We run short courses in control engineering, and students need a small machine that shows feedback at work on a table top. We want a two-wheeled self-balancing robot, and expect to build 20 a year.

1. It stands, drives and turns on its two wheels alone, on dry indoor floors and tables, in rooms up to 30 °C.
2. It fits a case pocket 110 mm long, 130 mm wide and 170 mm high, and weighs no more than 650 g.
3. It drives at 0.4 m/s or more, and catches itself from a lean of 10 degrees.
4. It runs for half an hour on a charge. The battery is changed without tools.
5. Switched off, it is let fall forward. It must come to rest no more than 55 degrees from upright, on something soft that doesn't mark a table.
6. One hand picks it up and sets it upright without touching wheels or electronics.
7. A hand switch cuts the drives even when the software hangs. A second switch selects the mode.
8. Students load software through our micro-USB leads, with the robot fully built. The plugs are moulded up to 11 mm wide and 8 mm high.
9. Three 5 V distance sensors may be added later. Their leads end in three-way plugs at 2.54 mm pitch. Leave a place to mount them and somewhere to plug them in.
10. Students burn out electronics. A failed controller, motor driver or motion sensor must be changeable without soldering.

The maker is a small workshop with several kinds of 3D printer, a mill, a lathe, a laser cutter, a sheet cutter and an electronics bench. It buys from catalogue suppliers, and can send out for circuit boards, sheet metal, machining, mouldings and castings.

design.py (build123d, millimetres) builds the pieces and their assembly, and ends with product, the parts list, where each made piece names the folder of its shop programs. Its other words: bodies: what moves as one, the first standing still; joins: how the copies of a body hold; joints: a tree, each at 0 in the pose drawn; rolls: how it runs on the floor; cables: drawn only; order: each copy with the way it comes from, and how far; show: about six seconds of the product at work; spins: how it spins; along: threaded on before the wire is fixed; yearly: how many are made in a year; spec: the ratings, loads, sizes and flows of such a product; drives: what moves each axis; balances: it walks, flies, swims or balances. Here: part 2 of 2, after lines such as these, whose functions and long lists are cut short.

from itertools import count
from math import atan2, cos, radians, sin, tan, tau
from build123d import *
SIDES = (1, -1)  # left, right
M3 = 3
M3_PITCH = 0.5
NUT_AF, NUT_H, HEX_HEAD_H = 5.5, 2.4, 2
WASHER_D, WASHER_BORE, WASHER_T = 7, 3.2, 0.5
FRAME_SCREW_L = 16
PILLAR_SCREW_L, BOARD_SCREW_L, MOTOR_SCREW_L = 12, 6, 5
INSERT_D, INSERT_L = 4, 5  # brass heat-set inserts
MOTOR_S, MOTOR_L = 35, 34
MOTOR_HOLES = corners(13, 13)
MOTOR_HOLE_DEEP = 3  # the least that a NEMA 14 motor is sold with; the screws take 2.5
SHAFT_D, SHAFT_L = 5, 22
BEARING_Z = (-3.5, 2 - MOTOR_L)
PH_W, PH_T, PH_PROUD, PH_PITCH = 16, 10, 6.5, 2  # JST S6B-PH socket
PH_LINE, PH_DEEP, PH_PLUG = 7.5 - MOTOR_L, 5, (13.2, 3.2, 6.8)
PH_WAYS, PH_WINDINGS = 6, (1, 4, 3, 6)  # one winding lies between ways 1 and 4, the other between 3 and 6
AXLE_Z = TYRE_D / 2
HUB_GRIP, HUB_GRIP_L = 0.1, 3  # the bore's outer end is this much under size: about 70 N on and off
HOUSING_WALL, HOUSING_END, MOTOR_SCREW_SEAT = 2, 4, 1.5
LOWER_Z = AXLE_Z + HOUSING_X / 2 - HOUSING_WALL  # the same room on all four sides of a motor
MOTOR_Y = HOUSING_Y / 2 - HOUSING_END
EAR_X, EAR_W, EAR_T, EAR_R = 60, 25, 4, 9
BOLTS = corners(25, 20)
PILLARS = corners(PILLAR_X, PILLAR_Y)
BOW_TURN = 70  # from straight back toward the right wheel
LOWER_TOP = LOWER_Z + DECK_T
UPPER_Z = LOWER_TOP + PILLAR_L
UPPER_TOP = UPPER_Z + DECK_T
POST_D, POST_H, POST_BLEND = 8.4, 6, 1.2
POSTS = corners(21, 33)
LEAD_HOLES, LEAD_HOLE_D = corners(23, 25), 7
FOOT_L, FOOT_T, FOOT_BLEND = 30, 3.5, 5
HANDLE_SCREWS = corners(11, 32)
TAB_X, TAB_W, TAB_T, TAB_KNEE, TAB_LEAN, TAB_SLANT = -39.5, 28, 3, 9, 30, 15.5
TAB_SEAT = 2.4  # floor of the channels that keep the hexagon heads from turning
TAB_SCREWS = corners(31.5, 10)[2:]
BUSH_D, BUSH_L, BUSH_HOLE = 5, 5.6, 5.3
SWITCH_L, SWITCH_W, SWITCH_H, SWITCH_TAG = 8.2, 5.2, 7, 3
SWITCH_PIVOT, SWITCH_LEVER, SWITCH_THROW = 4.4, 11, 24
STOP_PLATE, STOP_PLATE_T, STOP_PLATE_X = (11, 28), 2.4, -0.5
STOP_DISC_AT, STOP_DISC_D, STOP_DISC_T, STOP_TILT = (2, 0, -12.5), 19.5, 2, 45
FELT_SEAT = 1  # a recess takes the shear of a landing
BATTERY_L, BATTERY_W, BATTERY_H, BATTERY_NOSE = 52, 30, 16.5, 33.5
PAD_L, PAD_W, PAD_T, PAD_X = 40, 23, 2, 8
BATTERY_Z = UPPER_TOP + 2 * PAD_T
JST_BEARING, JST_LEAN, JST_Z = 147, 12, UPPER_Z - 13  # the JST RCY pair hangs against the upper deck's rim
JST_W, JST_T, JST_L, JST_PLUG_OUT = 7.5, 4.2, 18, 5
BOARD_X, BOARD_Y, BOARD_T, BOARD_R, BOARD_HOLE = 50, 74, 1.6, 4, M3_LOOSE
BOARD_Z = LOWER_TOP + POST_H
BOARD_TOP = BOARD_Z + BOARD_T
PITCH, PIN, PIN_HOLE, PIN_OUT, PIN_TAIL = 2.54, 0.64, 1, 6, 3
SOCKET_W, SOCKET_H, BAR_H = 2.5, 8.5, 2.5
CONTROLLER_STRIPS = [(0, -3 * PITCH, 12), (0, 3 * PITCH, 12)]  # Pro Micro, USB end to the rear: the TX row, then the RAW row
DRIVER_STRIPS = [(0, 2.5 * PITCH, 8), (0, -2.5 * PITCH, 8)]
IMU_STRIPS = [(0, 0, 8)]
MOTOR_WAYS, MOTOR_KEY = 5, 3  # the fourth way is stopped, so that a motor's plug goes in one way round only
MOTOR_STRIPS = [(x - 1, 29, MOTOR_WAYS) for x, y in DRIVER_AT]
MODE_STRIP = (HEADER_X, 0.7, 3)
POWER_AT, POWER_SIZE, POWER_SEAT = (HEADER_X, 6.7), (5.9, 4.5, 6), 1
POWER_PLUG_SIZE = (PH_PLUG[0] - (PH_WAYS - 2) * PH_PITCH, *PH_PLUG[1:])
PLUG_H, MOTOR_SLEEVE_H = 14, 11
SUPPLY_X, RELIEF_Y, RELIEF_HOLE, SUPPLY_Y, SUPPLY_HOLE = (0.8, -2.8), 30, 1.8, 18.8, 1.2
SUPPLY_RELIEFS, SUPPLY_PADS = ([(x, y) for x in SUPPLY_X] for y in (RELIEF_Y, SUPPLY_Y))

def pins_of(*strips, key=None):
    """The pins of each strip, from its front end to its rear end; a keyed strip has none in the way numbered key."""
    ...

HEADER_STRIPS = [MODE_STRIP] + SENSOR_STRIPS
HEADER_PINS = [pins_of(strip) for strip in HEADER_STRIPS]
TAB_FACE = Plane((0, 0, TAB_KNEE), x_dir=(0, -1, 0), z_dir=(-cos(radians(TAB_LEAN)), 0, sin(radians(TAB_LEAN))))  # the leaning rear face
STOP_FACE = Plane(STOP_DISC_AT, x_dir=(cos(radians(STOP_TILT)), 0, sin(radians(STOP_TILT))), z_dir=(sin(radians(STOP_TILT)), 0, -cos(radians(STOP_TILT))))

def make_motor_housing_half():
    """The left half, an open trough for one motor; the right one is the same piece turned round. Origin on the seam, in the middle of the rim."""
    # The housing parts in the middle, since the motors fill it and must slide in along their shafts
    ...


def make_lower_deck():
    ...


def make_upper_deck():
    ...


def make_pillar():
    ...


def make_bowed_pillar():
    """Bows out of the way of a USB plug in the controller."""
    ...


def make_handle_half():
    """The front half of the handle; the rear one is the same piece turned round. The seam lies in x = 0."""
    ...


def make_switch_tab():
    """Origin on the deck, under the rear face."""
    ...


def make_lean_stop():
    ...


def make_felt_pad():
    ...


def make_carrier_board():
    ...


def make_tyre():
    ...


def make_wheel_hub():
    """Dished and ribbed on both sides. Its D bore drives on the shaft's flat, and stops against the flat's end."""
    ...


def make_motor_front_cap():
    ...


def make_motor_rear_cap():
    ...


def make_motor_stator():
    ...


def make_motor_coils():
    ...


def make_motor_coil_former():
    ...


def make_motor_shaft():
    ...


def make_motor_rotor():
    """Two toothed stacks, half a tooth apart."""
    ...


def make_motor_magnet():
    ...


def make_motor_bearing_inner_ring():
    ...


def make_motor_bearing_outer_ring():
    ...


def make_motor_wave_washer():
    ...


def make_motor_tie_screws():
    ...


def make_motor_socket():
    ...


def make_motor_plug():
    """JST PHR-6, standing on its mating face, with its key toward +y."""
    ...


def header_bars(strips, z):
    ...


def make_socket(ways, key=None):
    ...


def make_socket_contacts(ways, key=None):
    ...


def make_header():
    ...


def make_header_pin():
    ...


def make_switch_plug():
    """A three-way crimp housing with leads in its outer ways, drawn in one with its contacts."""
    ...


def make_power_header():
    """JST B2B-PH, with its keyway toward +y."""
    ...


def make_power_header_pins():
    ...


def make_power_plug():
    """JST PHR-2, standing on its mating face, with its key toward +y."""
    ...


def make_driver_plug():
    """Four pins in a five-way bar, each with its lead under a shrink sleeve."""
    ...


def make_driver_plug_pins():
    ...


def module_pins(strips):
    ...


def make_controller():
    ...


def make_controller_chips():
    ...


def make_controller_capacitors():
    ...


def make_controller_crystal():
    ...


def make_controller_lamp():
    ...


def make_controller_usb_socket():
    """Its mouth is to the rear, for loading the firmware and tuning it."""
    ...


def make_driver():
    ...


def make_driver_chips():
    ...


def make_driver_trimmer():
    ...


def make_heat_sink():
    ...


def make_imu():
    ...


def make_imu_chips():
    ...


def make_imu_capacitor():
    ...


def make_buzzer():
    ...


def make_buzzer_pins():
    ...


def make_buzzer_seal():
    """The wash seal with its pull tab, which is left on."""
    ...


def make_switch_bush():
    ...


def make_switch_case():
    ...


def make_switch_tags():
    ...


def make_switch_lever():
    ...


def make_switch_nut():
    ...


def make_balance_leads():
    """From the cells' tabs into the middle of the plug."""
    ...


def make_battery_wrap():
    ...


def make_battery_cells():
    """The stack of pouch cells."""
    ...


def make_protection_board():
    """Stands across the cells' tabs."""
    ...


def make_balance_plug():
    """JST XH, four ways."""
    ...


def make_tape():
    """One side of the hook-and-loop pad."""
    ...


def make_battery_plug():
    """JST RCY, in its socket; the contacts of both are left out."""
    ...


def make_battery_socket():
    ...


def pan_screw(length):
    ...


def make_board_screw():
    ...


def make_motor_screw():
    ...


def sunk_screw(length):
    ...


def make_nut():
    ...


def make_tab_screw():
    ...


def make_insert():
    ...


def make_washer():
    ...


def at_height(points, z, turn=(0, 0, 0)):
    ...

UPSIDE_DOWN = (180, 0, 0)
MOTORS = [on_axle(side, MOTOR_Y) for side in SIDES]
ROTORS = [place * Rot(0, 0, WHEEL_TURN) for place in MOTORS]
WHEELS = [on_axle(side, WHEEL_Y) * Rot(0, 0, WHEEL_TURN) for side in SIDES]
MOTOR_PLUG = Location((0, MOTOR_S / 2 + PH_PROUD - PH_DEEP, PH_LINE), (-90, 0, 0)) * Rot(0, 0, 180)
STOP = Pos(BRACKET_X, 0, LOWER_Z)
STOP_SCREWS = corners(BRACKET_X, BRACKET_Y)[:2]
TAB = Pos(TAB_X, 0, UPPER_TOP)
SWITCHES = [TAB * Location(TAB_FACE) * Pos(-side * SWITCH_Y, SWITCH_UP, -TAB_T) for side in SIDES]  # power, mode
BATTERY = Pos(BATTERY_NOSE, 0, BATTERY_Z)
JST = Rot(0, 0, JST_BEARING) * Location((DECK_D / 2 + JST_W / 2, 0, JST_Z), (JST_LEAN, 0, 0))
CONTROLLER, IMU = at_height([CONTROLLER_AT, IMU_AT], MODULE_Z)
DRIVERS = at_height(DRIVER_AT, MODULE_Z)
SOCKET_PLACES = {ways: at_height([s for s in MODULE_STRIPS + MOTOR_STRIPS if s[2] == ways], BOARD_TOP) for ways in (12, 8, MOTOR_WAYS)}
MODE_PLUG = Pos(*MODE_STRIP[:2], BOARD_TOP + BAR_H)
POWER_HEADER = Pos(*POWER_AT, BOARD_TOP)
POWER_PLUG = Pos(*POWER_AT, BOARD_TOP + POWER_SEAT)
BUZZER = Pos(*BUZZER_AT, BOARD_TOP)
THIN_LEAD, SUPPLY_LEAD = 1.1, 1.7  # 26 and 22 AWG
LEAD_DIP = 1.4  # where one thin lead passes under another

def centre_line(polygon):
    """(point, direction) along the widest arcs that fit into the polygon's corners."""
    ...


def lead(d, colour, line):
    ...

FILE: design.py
def twisted_pair(polygon, across_start, across_end, turns, plug_spread):
    """Two leads twisted about one centre line, spread to the switch's terminals and to the plug's outer ways."""
    line, side, frames = centre_line(polygon), Vector(across_start), []
    for point, way in line:
        side = (side - way * side.dot(way)).normalized()
        frames.append((point, side, way.cross(side)))
    twist = atan2(frames[-1][2].dot(Vector(across_end)), side.dot(Vector(across_end))) + turns * tau
    pair, last = [], len(line) - 1
    for sign, colour in zip(SIDES, ("#5c3a30", "#c8741e")):
        points = []
        for k, (point, u, v) in enumerate(frames):
            angle = twist * min(max((k - 3) / (last - 6), 0), 1)
            spread = max(PITCH / 2 - 0.16 * k, plug_spread - 0.3 * (last - k), THIN_LEAD / 2 + 0.05)
            points.append(point + (u * cos(angle) + v * sin(angle)) * (sign * spread))
        ways = [line[0][1], *((b - a).normalized() for a, b in zip(points, points[2:])), line[-1][1]]
        pair.append(lead(THIN_LEAD, colour, zip(points, ways)))
    return pair


def above(base, *points):
    return [(x, y, base + z) for x, y, z in points]


def motor_leads():
    """From each motor's plug back under the board, up behind its rear edge and over to a driver plug."""
    plug_y, plug_top = MOTOR_Y + PH_LINE, AXLE_Z + MOTOR_S / 2 + PH_PROUD - PH_DEEP + PH_PLUG[2] - BOARD_TOP
    low, rear, sleeve = -BOARD_T - POST_H + 1.2, -BOARD_X / 2 - 1.1, SOCKET_H + BAR_H + MOTOR_SLEEVE_H
    turn, leads = plug_top + 3.1, []
    for k, (way, colour) in enumerate(zip(PH_WINDINGS, ("black", "#1f9a80", "#c0281e", "#2f55a8"))):
        x = (way - (PH_WAYS + 1) / 2) * PH_PITCH
        lane, (to_x, to_y) = 23.3 + 1.2 * k, pins_of(MOTOR_STRIPS[1], key=MOTOR_KEY)[k]
        left = [(x, plug_y, plug_top - 0.8), (x, plug_y, turn), (-17 + 0.7 * k, lane, turn), (rear, lane, low), (rear, lane, 5), (-23.5, lane, 13),
                (-23.5, lane, 29 - k), (to_x, to_y, 29 - k), (to_x, to_y, sleeve)]
        lane, (to_x, to_y) = 14 + 1.2 * k, pins_of(MOTOR_STRIPS[0], key=MOTOR_KEY)[k]
        right = [(x, -plug_y, plug_top - 0.8), (x, -plug_y, turn), (-18.5 + 1.2 * k, lane, low), (rear, lane, low), (rear, lane, 5),
                 (-22, lane, 21), (-10, lane + 3, 23), (to_x - 4, to_y - 2, 36 - k), (to_x, to_y, sleeve + 6), (to_x, to_y, sleeve)]
        if k == 1:  # green crosses red under the board, below it on the left and above it on the right
            left[2:3] = [(*at, turn - LEAD_DIP) for at in ((-7, 18), left[2][:2])]
            right.insert(2, (-11, 8, turn))
        leads += [lead(THIN_LEAD, colour, centre_line(above(BOARD_TOP, *way))) for way in (left, right)]
    return leads


def switch_leads():
    """From the middle and upper terminals down through the upper deck to the plugs at the board's front edge."""
    leads = []
    ends = ((*POWER_AT, POWER_SEAT + POWER_PLUG_SIZE[2] - 0.8), (*MODE_STRIP[:2], BAR_H + PLUG_H - 1.8))
    for side, switch, (x, y, end), spread, hole, bend, over in zip(SIDES, SWITCHES, ends, (PH_PITCH / 2, PITCH), LEAD_HOLES[2:], (14.5, -9.3), (30, 37)):
        start = (switch * Pos(-side * 0.8, PITCH / 2, -SWITCH_H - SWITCH_TAG + 0.8)).position
        way = [start, (*hole, UPPER_TOP + 4), *above(BOARD_TOP, (*hole, 30), (-3, bend, 28), (x, y, over), (x, y, end))]
        leads += twisted_pair(way, TAB_FACE.y_dir, (1, 0, 0), 4, spread)
    return leads


def supply_leads():
    """From the battery's side to its plug, and from the socket round the left rear pillar, through the board and back up into its pads."""
    leads = []
    loop = -BOARD_T - 3 * SUPPLY_LEAD
    for k, (colour, relief, pad) in enumerate(zip(("#c0281e", "black"), SUPPLY_RELIEFS, SUPPLY_PADS)):
        pole = [(JST * Pos((k - 0.5) * PITCH, 0, z)).position for z in (JST_L + JST_PLUG_OUT + 7 + 2 * k, JST_L + JST_PLUG_OUT - 1.8, 1.8, -8 - 2 * k)]
        y, up, over = 20.5 - 2 * k, 2 * k, 2.2 * (1 - k)
        pack = [*above(BATTERY_Z + up, (-17, BATTERY_W / 2 - 0.3, 3), (-10, y, -1), (1, y, -1), (1, y, 10), (-27, y, 12)), *pole[:2]]
        board = [*pole[2:], *above(BOARD_TOP + over, (-36, 16 - k, 18), (-25.6, 16 - k, 17), (-25.6, 36, 10), (relief[0], RELIEF_Y + 3, 15)),
                 *above(BOARD_TOP, (*relief, 3.5), (*relief, loop), (*pad, loop), (*pad, -BOARD_T))]
        leads += [lead(SUPPLY_LEAD, colour, centre_line(way)) for way in (pack, board)]
    return leads


if __name__ == "__main__":
    pillar, handle_half, tape, nut, washer, screw = make_pillar(), make_handle_half(), make_tape(), make_nut(), make_washer(), pan_screw(FRAME_SCREW_L)

    def copies(piece, places):
        return [place * piece for place in places]

    assembly = Compound(children=[
        *copies(make_motor_housing_half(), [Location((0, 0, LOWER_Z), (0, 0, turn)) for turn in (0, 180)]),  # Motor housing half
        Pos(0, 0, LOWER_Z) * make_lower_deck(),  # Lower deck-1
        Pos(0, 0, UPPER_Z) * make_upper_deck(),  # Upper deck-1
        *copies(pillar, at_height(PILLARS[:3], LOWER_TOP)),  # Pillar
        Location((*PILLARS[3], LOWER_TOP), (0, 0, BOW_TURN)) * make_bowed_pillar(),  # Bowed pillar-1
        *copies(handle_half, [Location((0, 0, UPPER_TOP), (0, 0, turn)) for turn in (0, 180)]),  # Handle half
        TAB * make_switch_tab(),  # Switch tab-1
        STOP * make_lean_stop(),  # Lean stop-1
        STOP * Location(STOP_FACE) * Pos(0, 0, STOP_DISC_T - FELT_SEAT) * make_felt_pad(),  # Felt pad-1
        *copies(make_tyre(), WHEELS),  # Tyre
        *copies(make_wheel_hub(), WHEELS),  # Wheel hub
        *copies(make_motor_front_cap(), MOTORS),  # Motor front cap
        *copies(make_motor_rear_cap(), MOTORS),  # Motor rear cap
        *copies(make_motor_stator(), MOTORS),  # Motor stator
        *copies(make_motor_coil_former(), MOTORS),  # Motor coil former
        *copies(make_motor_coils(), MOTORS),  # Motor coils
        *copies(make_motor_tie_screws(), MOTORS),  # Motor tie screws
        *copies(make_motor_wave_washer(), MOTORS),  # Motor wave washer
        *copies(make_motor_socket(), MOTORS),  # Motor socket
        *copies(make_motor_bearing_outer_ring(), [motor * Pos(0, 0, z) for motor in MOTORS for z in BEARING_Z]),  # Motor bearing outer ring
        *copies(make_motor_bearing_inner_ring(), [rotor * Pos(0, 0, z) for rotor in ROTORS for z in BEARING_Z]),  # Motor bearing inner ring
        *copies(make_motor_shaft(), ROTORS),  # Motor shaft
        *copies(make_motor_rotor(), ROTORS),  # Motor rotor
        *copies(make_motor_magnet(), ROTORS),  # Motor magnet
        *copies(make_motor_plug(), [motor * MOTOR_PLUG for motor in MOTORS]),  # Motor plug
        *copies(make_motor_screw(), [motor * Pos(x, y, HOUSING_END - MOTOR_SCREW_SEAT) for motor in MOTORS for x, y in MOTOR_HOLES]),  # Motor screw, nylon patch
        Pos(0, 0, BOARD_Z) * make_carrier_board(),  # Carrier board-1
        *copies(make_board_screw(), at_height(POSTS, BOARD_TOP)),  # Board screw
        *copies(make_socket(12), SOCKET_PLACES[12]),  # Socket 12-way
        *copies(make_socket_contacts(12), SOCKET_PLACES[12]),  # Socket 12-way contacts
        *copies(make_socket(8), SOCKET_PLACES[8]),  # Socket 8-way
        *copies(make_socket_contacts(8), SOCKET_PLACES[8]),  # Socket 8-way contacts
        *copies(make_socket(MOTOR_WAYS, MOTOR_KEY), SOCKET_PLACES[MOTOR_WAYS]),  # Socket 5-way
        *copies(make_socket_contacts(MOTOR_WAYS, MOTOR_KEY), SOCKET_PLACES[MOTOR_WAYS]),  # Socket 5-way contacts
        *copies(make_header(), at_height(HEADER_STRIPS, BOARD_TOP)),  # Header 3-way
        *copies(make_header_pin(), at_height(sum(HEADER_PINS, []), BOARD_TOP)),  # Header pin
        BUZZER * make_buzzer(),  # Buzzer-1
        BUZZER * make_buzzer_pins(),  # Buzzer pins-1
        BUZZER * make_buzzer_seal(),  # Buzzer seal-1
        CONTROLLER * make_controller(),  # Controller-1
        CONTROLLER * header_bars(CONTROLLER_STRIPS, -BAR_H),  # Controller bars-1
        CONTROLLER * module_pins(CONTROLLER_STRIPS),  # Controller pins-1
        CONTROLLER * make_controller_chips(),  # Controller chips-1
        CONTROLLER * make_controller_capacitors(),  # Controller capacitors-1
        CONTROLLER * make_controller_crystal(),  # Controller crystal-1
        CONTROLLER * make_controller_lamp(),  # Controller lamp-1
        CONTROLLER * make_controller_usb_socket(),  # Controller USB socket-1
        *copies(make_driver(), DRIVERS),  # Driver
        *copies(header_bars(DRIVER_STRIPS, -BAR_H), DRIVERS),  # Driver bars
        *copies(module_pins(DRIVER_STRIPS), DRIVERS),  # Driver pins
        *copies(make_driver_chips(), DRIVERS),  # Driver chips
        *copies(make_driver_trimmer(), DRIVERS),  # Driver trimmer
        *copies(make_heat_sink(), DRIVERS),  # Driver heat sink
        IMU * make_imu(),  # IMU-1
        IMU * header_bars(IMU_STRIPS, -BAR_H),  # IMU bar-1
        IMU * module_pins(IMU_STRIPS),  # IMU pins-1
        IMU * make_imu_chips(),  # IMU chips-1
        IMU * make_imu_capacitor(),  # IMU capacitor-1
        MODE_PLUG * make_switch_plug(),  # Mode plug-1
        POWER_HEADER * make_power_header(),  # Power header-1
        POWER_HEADER * make_power_header_pins(),  # Power header pins-1
        POWER_PLUG * make_power_plug(),  # Power plug-1
        *copies(make_driver_plug(), at_height(MOTOR_STRIPS, BOARD_TOP + SOCKET_H)),  # Driver plug
        *copies(make_driver_plug_pins(), at_height(MOTOR_STRIPS, BOARD_TOP + SOCKET_H)),  # Driver plug pins
        *copies(make_switch_bush(), SWITCHES),  # Switch bush
        *copies(make_switch_case(), SWITCHES),  # Switch case
        *copies(make_switch_tags(), SWITCHES),  # Switch terminals
        *copies(make_switch_lever(), SWITCHES),  # Switch lever
        *copies(make_switch_nut(), [switch * Pos(0, 0, TAB_T) for switch in SWITCHES]),  # Switch nut
        Pos(PAD_X, 0, UPPER_TOP) * tape,  # Hook tape-1
        Pos(PAD_X, 0, UPPER_TOP + PAD_T) * tape,  # Loop tape-1
        BATTERY * make_battery_wrap(),  # Battery wrap-1
        BATTERY * make_battery_cells(),  # Battery cells-1
        BATTERY * make_protection_board(),  # Protection board-1
        BATTERY * make_balance_leads(),  # Balance leads-1
        BATTERY * make_balance_plug(),  # Balance plug-1
        JST * make_battery_plug(),  # Battery plug-1
        JST * make_battery_socket(),  # Battery socket-1
        *copies(make_insert(), at_height(PILLARS, LOWER_TOP, UPSIDE_DOWN) + at_height(PILLARS, UPPER_Z) + at_height(POSTS, BOARD_Z)),  # Insert
        *copies(sunk_screw(PILLAR_SCREW_L), at_height(PILLARS, LOWER_Z, UPSIDE_DOWN)),  # Pillar screw
        *copies(screw, at_height(STOP_SCREWS, LOWER_TOP + WASHER_T)),  # Frame screw
        *copies(screw, at_height(BOLTS, LOWER_Z - EAR_T, UPSIDE_DOWN)),  # Frame screw
        *copies(screw, at_height(HANDLE_SCREWS, UPPER_TOP + FOOT_T + WASHER_T)),  # Frame screw
        *copies(screw, at_height(PILLARS, UPPER_TOP + WASHER_T)),  # Frame screw
        *copies(make_tab_screw(), at_height(TAB_SCREWS, UPPER_TOP + TAB_SEAT)),  # Tab screw
        *copies(washer, at_height(STOP_SCREWS, LOWER_TOP) + at_height(PILLARS, UPPER_TOP) + at_height(HANDLE_SCREWS, UPPER_TOP + FOOT_T)),  # Washer
        *copies(washer, at_height(STOP_SCREWS, LOWER_Z - STOP_PLATE_T - WASHER_T)),  # Washer
        *copies(nut, at_height(STOP_SCREWS, LOWER_Z - STOP_PLATE_T - WASHER_T - NUT_H)),  # Nut
        *copies(nut, at_height(BOLTS, LOWER_TOP - NUT_H, (0, 0, 30))),  # Nut
        *copies(nut, at_height(HANDLE_SCREWS + TAB_SCREWS, UPPER_Z - NUT_H)),  # Nut
    ])


# ======== Product

def named(piece, *numbers):
    return [f"{piece}-{n}" for n in numbers]


def of_unit(pieces, n):
    return [f"{piece}-{n}" for piece in pieces]


def made(folder, material, finish, **more):
    return {"folder": folder, "material": material, "finish": finish, **more}


def unit(name, parts):
    """The pieces of one bought unit, each (material, finish, grams)."""
    return {piece: {"bought": name, "material": material, "finish": finish, "grams": grams} for piece, (material, finish, grams) in parts.items()}


def tapped(start, end):
    return {"male": False, "d": M3, "pitch": M3_PITCH, "from": list(start), "to": list(end)}


BLUE, BLACK, GREY, IVORY, RED = "#1646c8 plastic", "#1c1c1e plastic", "#7d8087 plastic", "#eeeadc plastic", "#c42a2e plastic"
PILLAR_COPIES = [*named("Pillar", 1, 2, 3), "Bowed pillar-1"]

MOTOR = unit("NEMA 14 stepper motor 35 x 34, D shaft 5 x 22, 1.8 deg, 0.8 A, 6.8 ohm, 10 mH, 0.18 N m", {
    "Motor front cap": ("die-cast aluminium", "aluminium", 15), "Motor rear cap": ("die-cast aluminium", "aluminium", 17),
    "Motor stator": ("laminated steel", "black paint", 74), "Motor coil former": ("PBT-GF30", IVORY, 1), "Motor coils": ("copper", "copper", 12),
    "Motor tie screws": ("steel", "zinc steel", 7), "Motor wave washer": ("spring steel", "blackened steel", 0.1), "Motor socket": ("PA6", IVORY, 0.8),
    "Motor bearing outer ring": ("bearing steel", "ground steel", 1.7), "Motor bearing inner ring": ("bearing steel", "ground steel", 0.7),
    "Motor shaft": ("stainless steel 303", "ground steel", 10.5), "Motor rotor": ("laminated steel", "steel", 28), "Motor magnet": ("NdFeB", "nickel plated", 2.2)})
MOTOR["Motor front cap"]["threads"] = [tapped((x, y, 0), (x, y, -MOTOR_HOLE_DEEP)) for x, y in MOTOR_HOLES]
MOTOR_TURNING = ["Motor shaft", "Motor rotor", "Motor magnet"]
WHEEL_UNIT = unit(f"sponge wheel 63 x 18 (2.5 inch), nylon hub with 5 mm D bore, press-on, {HUB_GRIP} under size, tyre bonded on", {"Tyre": ("foam", "black foam", 6), "Wheel hub": ("PA6", IVORY, 6)})
CONTROLLER_UNIT = unit("Arduino Pro Micro controller module, ATmega32U4, 5 V, 16 MHz, with Micro-B USB socket", {
    "Controller": ("FR4", "#2b4f86 paint", 1.6), "Controller bars": ("PBT-GF30", BLACK, 0.5), "Controller pins": ("brass", "tinned", 1), "Controller chips": ("epoxy", BLACK, 0.2),
    "Controller capacitors": ("epoxy", "#e0702a plastic", 0.06), "Controller crystal": ("steel", "nickel plated", 0.05),
    "Controller lamp": ("epoxy", RED, 0.01), "Controller USB socket": ("stainless steel 304", "nickel plated", 0.25)})
DRIVER_UNIT = unit("A4988 stepper driver module, 8 to 35 V, 1 A a phase, with heat sink", {
    "Driver": ("FR4", "#dfe3e2 paint", 0.9), "Driver bars": ("PBT-GF30", BLACK, 0.3), "Driver pins": ("brass", "tinned", 0.6), "Driver chips": ("epoxy", BLACK, 0.1),
    "Driver trimmer": ("steel", "nickel plated", 0.03), "Driver heat sink": ("aluminium 6063-T6", "aluminium", 0.6)})
IMU_UNIT = unit("GY-521 inertial sensor module, MPU-6050 gyro and accelerometer, 5 V", {
    "IMU": ("FR4", "#2b4f86 paint", 0.9), "IMU bar": ("PBT-GF30", BLACK, 0.15), "IMU pins": ("brass", "tinned", 0.3), "IMU chips": ("epoxy", BLACK, 0.08), "IMU capacitor": ("epoxy", "#d8c23a plastic", 0.03)})
BUZZER_UNIT = unit("active buzzer 12 x 9.5, 5 V, 30 mA", {"Buzzer": ("PBT-GF30", BLACK, 1.5), "Buzzer pins": ("brass", "tinned", 0.03), "Buzzer seal": ("PET", "white plastic", 0.02)})
POWER_HEADER_UNIT = unit("JST B2B-PH header, two ways at 2 mm pitch, 2 A", {"Power header": ("PA6", IVORY, 0.1), "Power header pins": ("brass", "tinned", 0.03)})
SWITCH_UNIT = unit("sub-miniature toggle switch M5, on-on, SPDT, 3 A 28 V DC", {
    "Switch bush": ("brass", "nickel plated", 0.9), "Switch case": ("thermoset plastic", RED, 0.5), "Switch terminals": ("brass", "tinned", 0.08), "Switch lever": ("brass", "chrome", 0.4)})
SWITCH_UNIT["Switch bush"]["threads"] = [{"male": True, "d": BUSH_D, "pitch": 0.5, "from": [0, 0, 0.5], "to": [0, 0, BUSH_L]}]
BATTERY_UNIT = unit("lithium polymer battery pack 3S, 11.1 V, 0.5 Ah, with protection board, thermistor and balance plug", {
    "Battery wrap": ("PVC", "#121214 plastic", 2.5), "Battery cells": ("lithium polymer pouches", "aluminium", 42), "Protection board": ("FR4", "#1d7a44 plastic", 1.5),
    "Balance leads": ("copper wire in pvc", BLACK, 0.1), "Balance plug": ("PA6", "white plastic", 0.3)})
TAPE_UNIT = unit("self-adhesive hook-and-loop pad 40 x 23", {"Hook tape": ("nylon fabric", "black felt", 0.5), "Loop tape": ("nylon fabric", "black felt", 0.5)})
JST_UNIT = unit("JST RCY two-pole battery connector, 3 A", {"Battery plug": ("PA6", RED, 0.4), "Battery socket": ("PA6", RED, 0.5)})
DRIVER_PLUG_UNIT = unit("five-way pin plug with one pin left out as a key, 2.54 mm pitch, sleeved, 3 A", {"Driver plug": ("PBT-GF30", BLACK, 0.3), "Driver plug pins": ("brass", "tinned", 0.3)})
STRIP_UNITS = unit("pin strip at 2.54 mm, straight, 3 A, snapped to length", {"Header 3-way": ("PBT-GF30", BLACK, 0.06), "Header pin": ("brass", "tinned", 0.04)})
for ways in SOCKET_PLACES:
    STRIP_UNITS |= unit(f"socket strip, {ways} ways at 2.54 mm, 8.5 mm high, 3 A" + (", with a keying plug in one way" if ways == MOTOR_WAYS else ""), {
        f"Socket {ways}-way": ("PBT-GF30", BLACK, 0.04 * ways), f"Socket {ways}-way contacts": ("phosphor bronze", "tinned", 0.02 * ways)})
# The strips on the carrier board, each as its body and then its metal
PIN_NUMBERS = count(1)
HEADER_COPIES = [[f"Header 3-way-{n}", *(f"Header pin-{next(PIN_NUMBERS)}" for pin in pins)] for n, pins in enumerate(HEADER_PINS, 1)]
SOCKET_COPIES = [[f"Socket {ways}-way-{n + 1}", f"Socket {ways}-way contacts-{n + 1}"] for ways, places in SOCKET_PLACES.items() for n in range(len(places))]

UP, DOWN, FRONT = [0, 0, 1], [0, 0, -1], [1, 0, 0]
LEVER_WAY = TAB_FACE.z_dir.rotate(Axis.Y, -SWITCH_THROW / 2)


def put(copies, way, travel):
    return {"put": copies, "from": list(way), "travel": travel}


def motor_steps(n, side):
    parts = [f"{piece}-{k}" for piece in MOTOR for k in ((2 * n - 1, 2 * n) if "bearing" in piece else (n,))]
    return [{"put": [f"Motor housing half-{n}"]}, put(parts, (0, -side, 0), MOTOR_Y + SHAFT_L),
            put(named("Motor screw, nylon patch", *range(4 * n - 3, 4 * n + 1)), (0, side, 0), 12), put([f"Motor plug-{n}"], UP, 12)]


def pillar_steps(n):
    return [{"group": f"pillar {n}", "steps": [{"put": [PILLAR_COPIES[n - 1]]}, put([f"Insert-{n}"], DOWN, 8), put([f"Insert-{n + 4}"], UP, 8)]}, put([f"@pillar {n}"], UP, 10)]


def switch_joint(name, n):
    return {"name": name, "type": "hinge", "on": "frame", "moves": f"{name} lever", "at": list((SWITCHES[n - 1] * Pos(0, 0, SWITCH_PIVOT)).position), "axis": [0, 1, 0],
            "range": [0, SWITCH_THROW], "holds_by": [f"Switch lever-{n}", f"Switch bush-{n}"]}


WHEEL_JOINTS = {"left wheel": 1, "right wheel": 2}

product = {
    "name": "Mini two-wheeled self-balancing robot",
    "yearly": 20,
    "pieces": {
        # Each motor loses 3 W and reaches about 60 C by the end of a charge, so what lies round it is ASA
        "Motor housing half": made("motor_housing_half", "ASA", GREY),
        "Lower deck": made("lower_deck", "ASA", BLUE),
        "Upper deck": made("upper_deck", "PETG", BLUE),
        "Pillar": made("pillar", "PETG", BLACK),
        "Bowed pillar": made("bowed_pillar", "PETG", BLACK),
        "Handle half": made("handle_half", "PETG", BLACK),
        "Switch tab": made("switch_tab", "PETG", BLUE),
        "Lean stop": made("lean_stop", "PETG", BLUE),
        "Felt pad": made("felt_pad", "felt", "black felt"),
        "Carrier board": made("carrier_board", "FR4", "#1d7a44 plastic"),
        **MOTOR, **WHEEL_UNIT, **CONTROLLER_UNIT, **DRIVER_UNIT, **IMU_UNIT, **BUZZER_UNIT, **SWITCH_UNIT, **BATTERY_UNIT, **TAPE_UNIT, **JST_UNIT, **DRIVER_PLUG_UNIT, **STRIP_UNITS,
        **unit("JST PHR-6 plug with four contacts, 2 A", {"Motor plug": ("PA6", "white plastic", 0.3)}),
        **unit("three-way crimp plug, 2.54 mm pitch, 3 A, on the mode leads", {"Mode plug": ("PBT-GF30", BLACK, 0.4)}),
        **POWER_HEADER_UNIT,
        **unit("JST PHR-2 plug with two contacts, 2 A, on the on-off leads", {"Power plug": ("PA6", "white plastic", 0.1)}),
        "Switch nut": {"bought": "panel nut M5x0.5", "material": "brass", "finish": "nickel plated", "grams": 0.3, "threads": [{"male": False, "d": BUSH_D, "pitch": 0.5, "from": [0, 0, 0], "to": [0, 0, 1.5]}]},
        "Frame screw": {"bought": f"ISO7045 M3x{FRAME_SCREW_L}", "finish": "zinc steel"},
        "Tab screw": {"bought": f"ISO4017 M3x{FRAME_SCREW_L}", "finish": "zinc steel"},
        "Pillar screw": {"bought": f"ISO10642 M3x{PILLAR_SCREW_L}", "finish": "zinc steel"},
        "Insert": {"bought": f"INSERT M3x{INSERT_L}", "finish": "brass"},
        "Board screw": {"bought": f"ISO7380 M3x{BOARD_SCREW_L}", "finish": "blackened steel"},
        "Motor screw, nylon patch": {"bought": f"flanged button head screw M3x{MOTOR_SCREW_L}, ISO 7380-2", "material": "steel", "finish": "zinc steel", "grams": 0.7,
                                     "threads": [{"male": True, "d": M3, "pitch": M3_PITCH, "from": [0, 0, 0], "to": [0, 0, -MOTOR_SCREW_L]}]},
        "Washer": {"bought": "ISO7089 M3", "finish": "zinc steel"},
        "Nut": {"bought": "ISO4032 M3", "finish": "zinc steel"},
    },
    "bodies": {
        "frame": ["Motor housing half-1"],
        **{name: of_unit([*MOTOR_TURNING, *WHEEL_UNIT], n) + named("Motor bearing inner ring", 2 * n - 1, 2 * n) for name, n in WHEEL_JOINTS.items()},
        "power switch lever": ["Switch lever-1"],
        "mode switch lever": ["Switch lever-2"],
    },
    "joins": [
        ["Handle half-1", "Handle half-2", "glue"], ["Felt pad-1", "Lean stop-1", "glue"], ["Hook tape-1", "Upper deck-1", "glue"], ["Loop tape-1", "Battery wrap-1", "glue"],
        *[[f"Wheel hub-{n}", f"Motor shaft-{n}", "press"] for n in (1, 2)],
        # The inserts are knurled and melted in with an iron
        *[[f"Insert-{n}", piece, "press"] for n, piece in enumerate(2 * PILLAR_COPIES + 4 * ["Lower deck-1"], 1)],
        *[[metal, "Carrier board-1", "solder"] for strip in SOCKET_COPIES + HEADER_COPIES for metal in strip[1:]],
        *[[body, pin, "press"] for body, *pins in HEADER_COPIES for pin in pins],
        ["Buzzer pins-1", "Carrier board-1", "solder"], ["Power header pins-1", "Carrier board-1", "solder"], ["Balance leads-1", "Protection board-1", "solder"], ["Balance plug-1", "Balance leads-1", "crimp"],
        # Modules and plugs are held by spring contacts, and pull out by hand
        *[["Controller pins-1", contacts, "press"] for contacts in named("Socket 12-way contacts", 1, 2)],
        *[[f"Driver pins-{(n + 1) // 2}", f"Socket 8-way contacts-{n}", "press"] for n in (1, 2, 3, 4)],
        ["IMU pins-1", "Socket 8-way contacts-5", "press"],
        *[[f"{plug}-{n}", f"{socket}-{n}", "press"] for n in (1, 2) for plug, socket in (("Motor plug", "Motor socket"), ("Driver plug pins", "Socket 5-way contacts"))],
        *[["Mode plug-1", pin, "press"] for pin in (HEADER_COPIES[0][1], HEADER_COPIES[0][-1])], ["Power plug-1", "Power header pins-1", "press"],
    ],
    "joints": [
        *[{"name": name, "type": "hinge", "on": "frame", "moves": name, "at": list(MOTORS[n - 1].position), "axis": [0, 1, 0]} for name, n in WHEEL_JOINTS.items()],
        switch_joint("power switch", 1), switch_joint("mode switch", 2),
    ],
    # Direct drive in sixteenth steps. The motor gives 0.16 N m/A (0.18 N m with 0.8 A in both phases), so the trimmers' 0.63 A makes the peak, 0.1 N m.
    # At 150 rpm (0.5 m/s) a warm motor takes 9.5 V for that, and the battery leaves 10.7; the rated torque keeps 40% in hand against lost steps
    "drives": [{"joint": name, "by": [f"Motor stator-{n}", f"Motor rotor-{n}"], "rated": 0.06, "peak": 0.1, "speed": 900} for name, n in WHEEL_JOINTS.items()],
    "rolls": {"along": FRONT, "wheels": [[name, f"Tyre-{n}"] for name, n in WHEEL_JOINTS.items()]},
    "spins": {"axis": UP, "at": [0, 0, 0]},
    "balances": True,
    # Rails. Protected battery, 11.1 V (12.6 full), 0.7 A mean and 1.3 A peak: JST pair, 22 AWG leads, 2 A slow fuse, 12 A high-side MOSFET, series diode, both drivers.
    #   5 V, 0.1 A: the carrier's regulator, for controller, inertial module, the drivers' logic and the buzzer.
    # Left motor: rear driver, 0.63 A a phase at the crest, four 26 AWG leads to the rear driver plug. Right motor: the front driver and plug likewise.
    #   Black and green join one winding to 1B and 1A, red and blue the other to 2A and 2B: ways 1, 4, 3, 6 of the left motor's plug, and 6, 3, 4, 1 of the right one's.
    # Inertial module: I2C on D2 and D3, through its socket. Battery voltage: a divider on A3. Lamp: on the 5 V rail. Three sensor headers: A6 to A8. Buzzer: a transistor on D5.
    # Power switch (left): twisted pair to its own two-way JST PH header and the MOSFET's gate, 0.4 mA; open or unplugged, it cuts drives and logic. Mode switch (right): twisted pair to D10.
    # All four three-way headers have ground in front and a signal behind, and none carries the battery's current; the sensors' have 5 V in the middle.
    # Firmware and gains: the controller's USB socket, with the plug passing inside the bowed pillar.
    # There is no brake, encoder or fan.
    "cables": supply_leads() + switch_leads() + motor_leads(),
    "order": [
        *motor_steps(1, 1), {"group": "right drive", "steps": motor_steps(2, -1)}, put(["@right drive"], (0, -1, 0), 10),
        {"group": "chassis", "steps": [
            {"put": ["Lower deck-1"]}, put(named("Insert", 9, 10, 11, 12), UP, 8), *[step for n in (1, 2, 3, 4) for step in pillar_steps(n)], put(named("Pillar screw", 1, 2, 3, 4), DOWN, 16),
            put(["Lean stop-1"], DOWN, 10), put(["Felt pad-1"], STOP_FACE.z_dir, 6),
            *[put([copy], (0, side, 0), 10) for n, side in enumerate(SIDES, 1) for copy in (f"Washer-{10 + n}", f"Nut-{n}")],
            put(named("Washer", 1, 2), UP, 5), put(named("Frame screw", 1, 2), UP, 20)]},
        put(["@chassis"], UP, 30), put(named("Nut", 3, 4, 5, 6), UP, 10), put(named("Frame screw", 3, 4, 5, 6), DOWN, 20),
        {"group": "electronics", "steps": [
            {"put": ["Carrier board-1"]}, *[put(strip, UP, 14) for strip in SOCKET_COPIES + HEADER_COPIES], put(of_unit(BUZZER_UNIT, 1), UP, 14), put(of_unit(POWER_HEADER_UNIT, 1), UP, 14)]},
        put(["@electronics"], UP, 55), put(named("Board screw", 1, 2, 3, 4), UP, 12),
        put(of_unit(IMU_UNIT, 1), UP, 10), put(of_unit(CONTROLLER_UNIT, 1), UP, 10), *[put(of_unit(DRIVER_UNIT, n), UP, 10) for n in (1, 2)],
        *[put(of_unit(DRIVER_PLUG_UNIT, n), UP, 10) for n in (1, 2)], put(["Mode plug-1", "Power plug-1"], UP, 10),
        {"group": "switch panel", "steps": [
            {"put": ["Switch tab-1"]}, *[{"put": of_unit(SWITCH_UNIT, n), "path": [list(TAB_FACE.z_dir * -BUSH_L), list(LEVER_WAY * -SWITCH_LEVER)]} for n in (1, 2)],
            {"put": named("Switch nut", 1, 2), "path": [list(TAB_FACE.z_dir * (BUSH_L - TAB_T)), list(LEVER_WAY * SWITCH_LEVER)]},
            put(named("Tab screw", 1, 2), FRONT, 16)]},
        {"group": "top", "steps": [
            {"put": ["Upper deck-1"]}, put(of_unit(TAPE_UNIT, 1), UP, 10), put(["Handle half-1"], UP, 10), put(["Handle half-2"], (-1, 0, 0), 6),
            put(named("Washer", 7, 8, 9, 10), UP, 8), put(named("Frame screw", 7, 8, 9, 10), UP, 20), put(["@switch panel"], UP, 20), put(named("Nut", *range(7, 13)), DOWN, 8)]},
        put(["@top"], UP, 20), put(named("Washer", 3, 4, 5, 6), UP, 5), put(named("Frame screw", 11, 12, 13, 14), UP, 20),
        *[put(of_unit(WHEEL_UNIT, n), (0, side, 0), 22) for n, side in enumerate(SIDES, 1)],
        {"put": of_unit(BATTERY_UNIT, 1), "path": [[0, 0, 1.5], [85, 0, 0]]},
        put(of_unit(JST_UNIT, 1), (cos(radians(JST_BEARING)), sin(radians(JST_BEARING)), 0), 10),
    ],
    "show": [
        {"move": {"mode switch": SWITCH_THROW}, "seconds": 0.4},
        {"move": {"roll": 15}, "seconds": 0.4},
        {"move": {"roll": -15}, "seconds": 0.5},
        {"move": {"roll": 160}, "seconds": 1.4},
        {"move": {"roll": 0}, "seconds": 1.3},
        {"move": {"spin": 360}, "seconds": 2},
    ],
    "spec": {"size": [97, 118, 152.5], "grams": 570, "volts": 11.1, "watts": 8, "run_hours": 0.5},
}
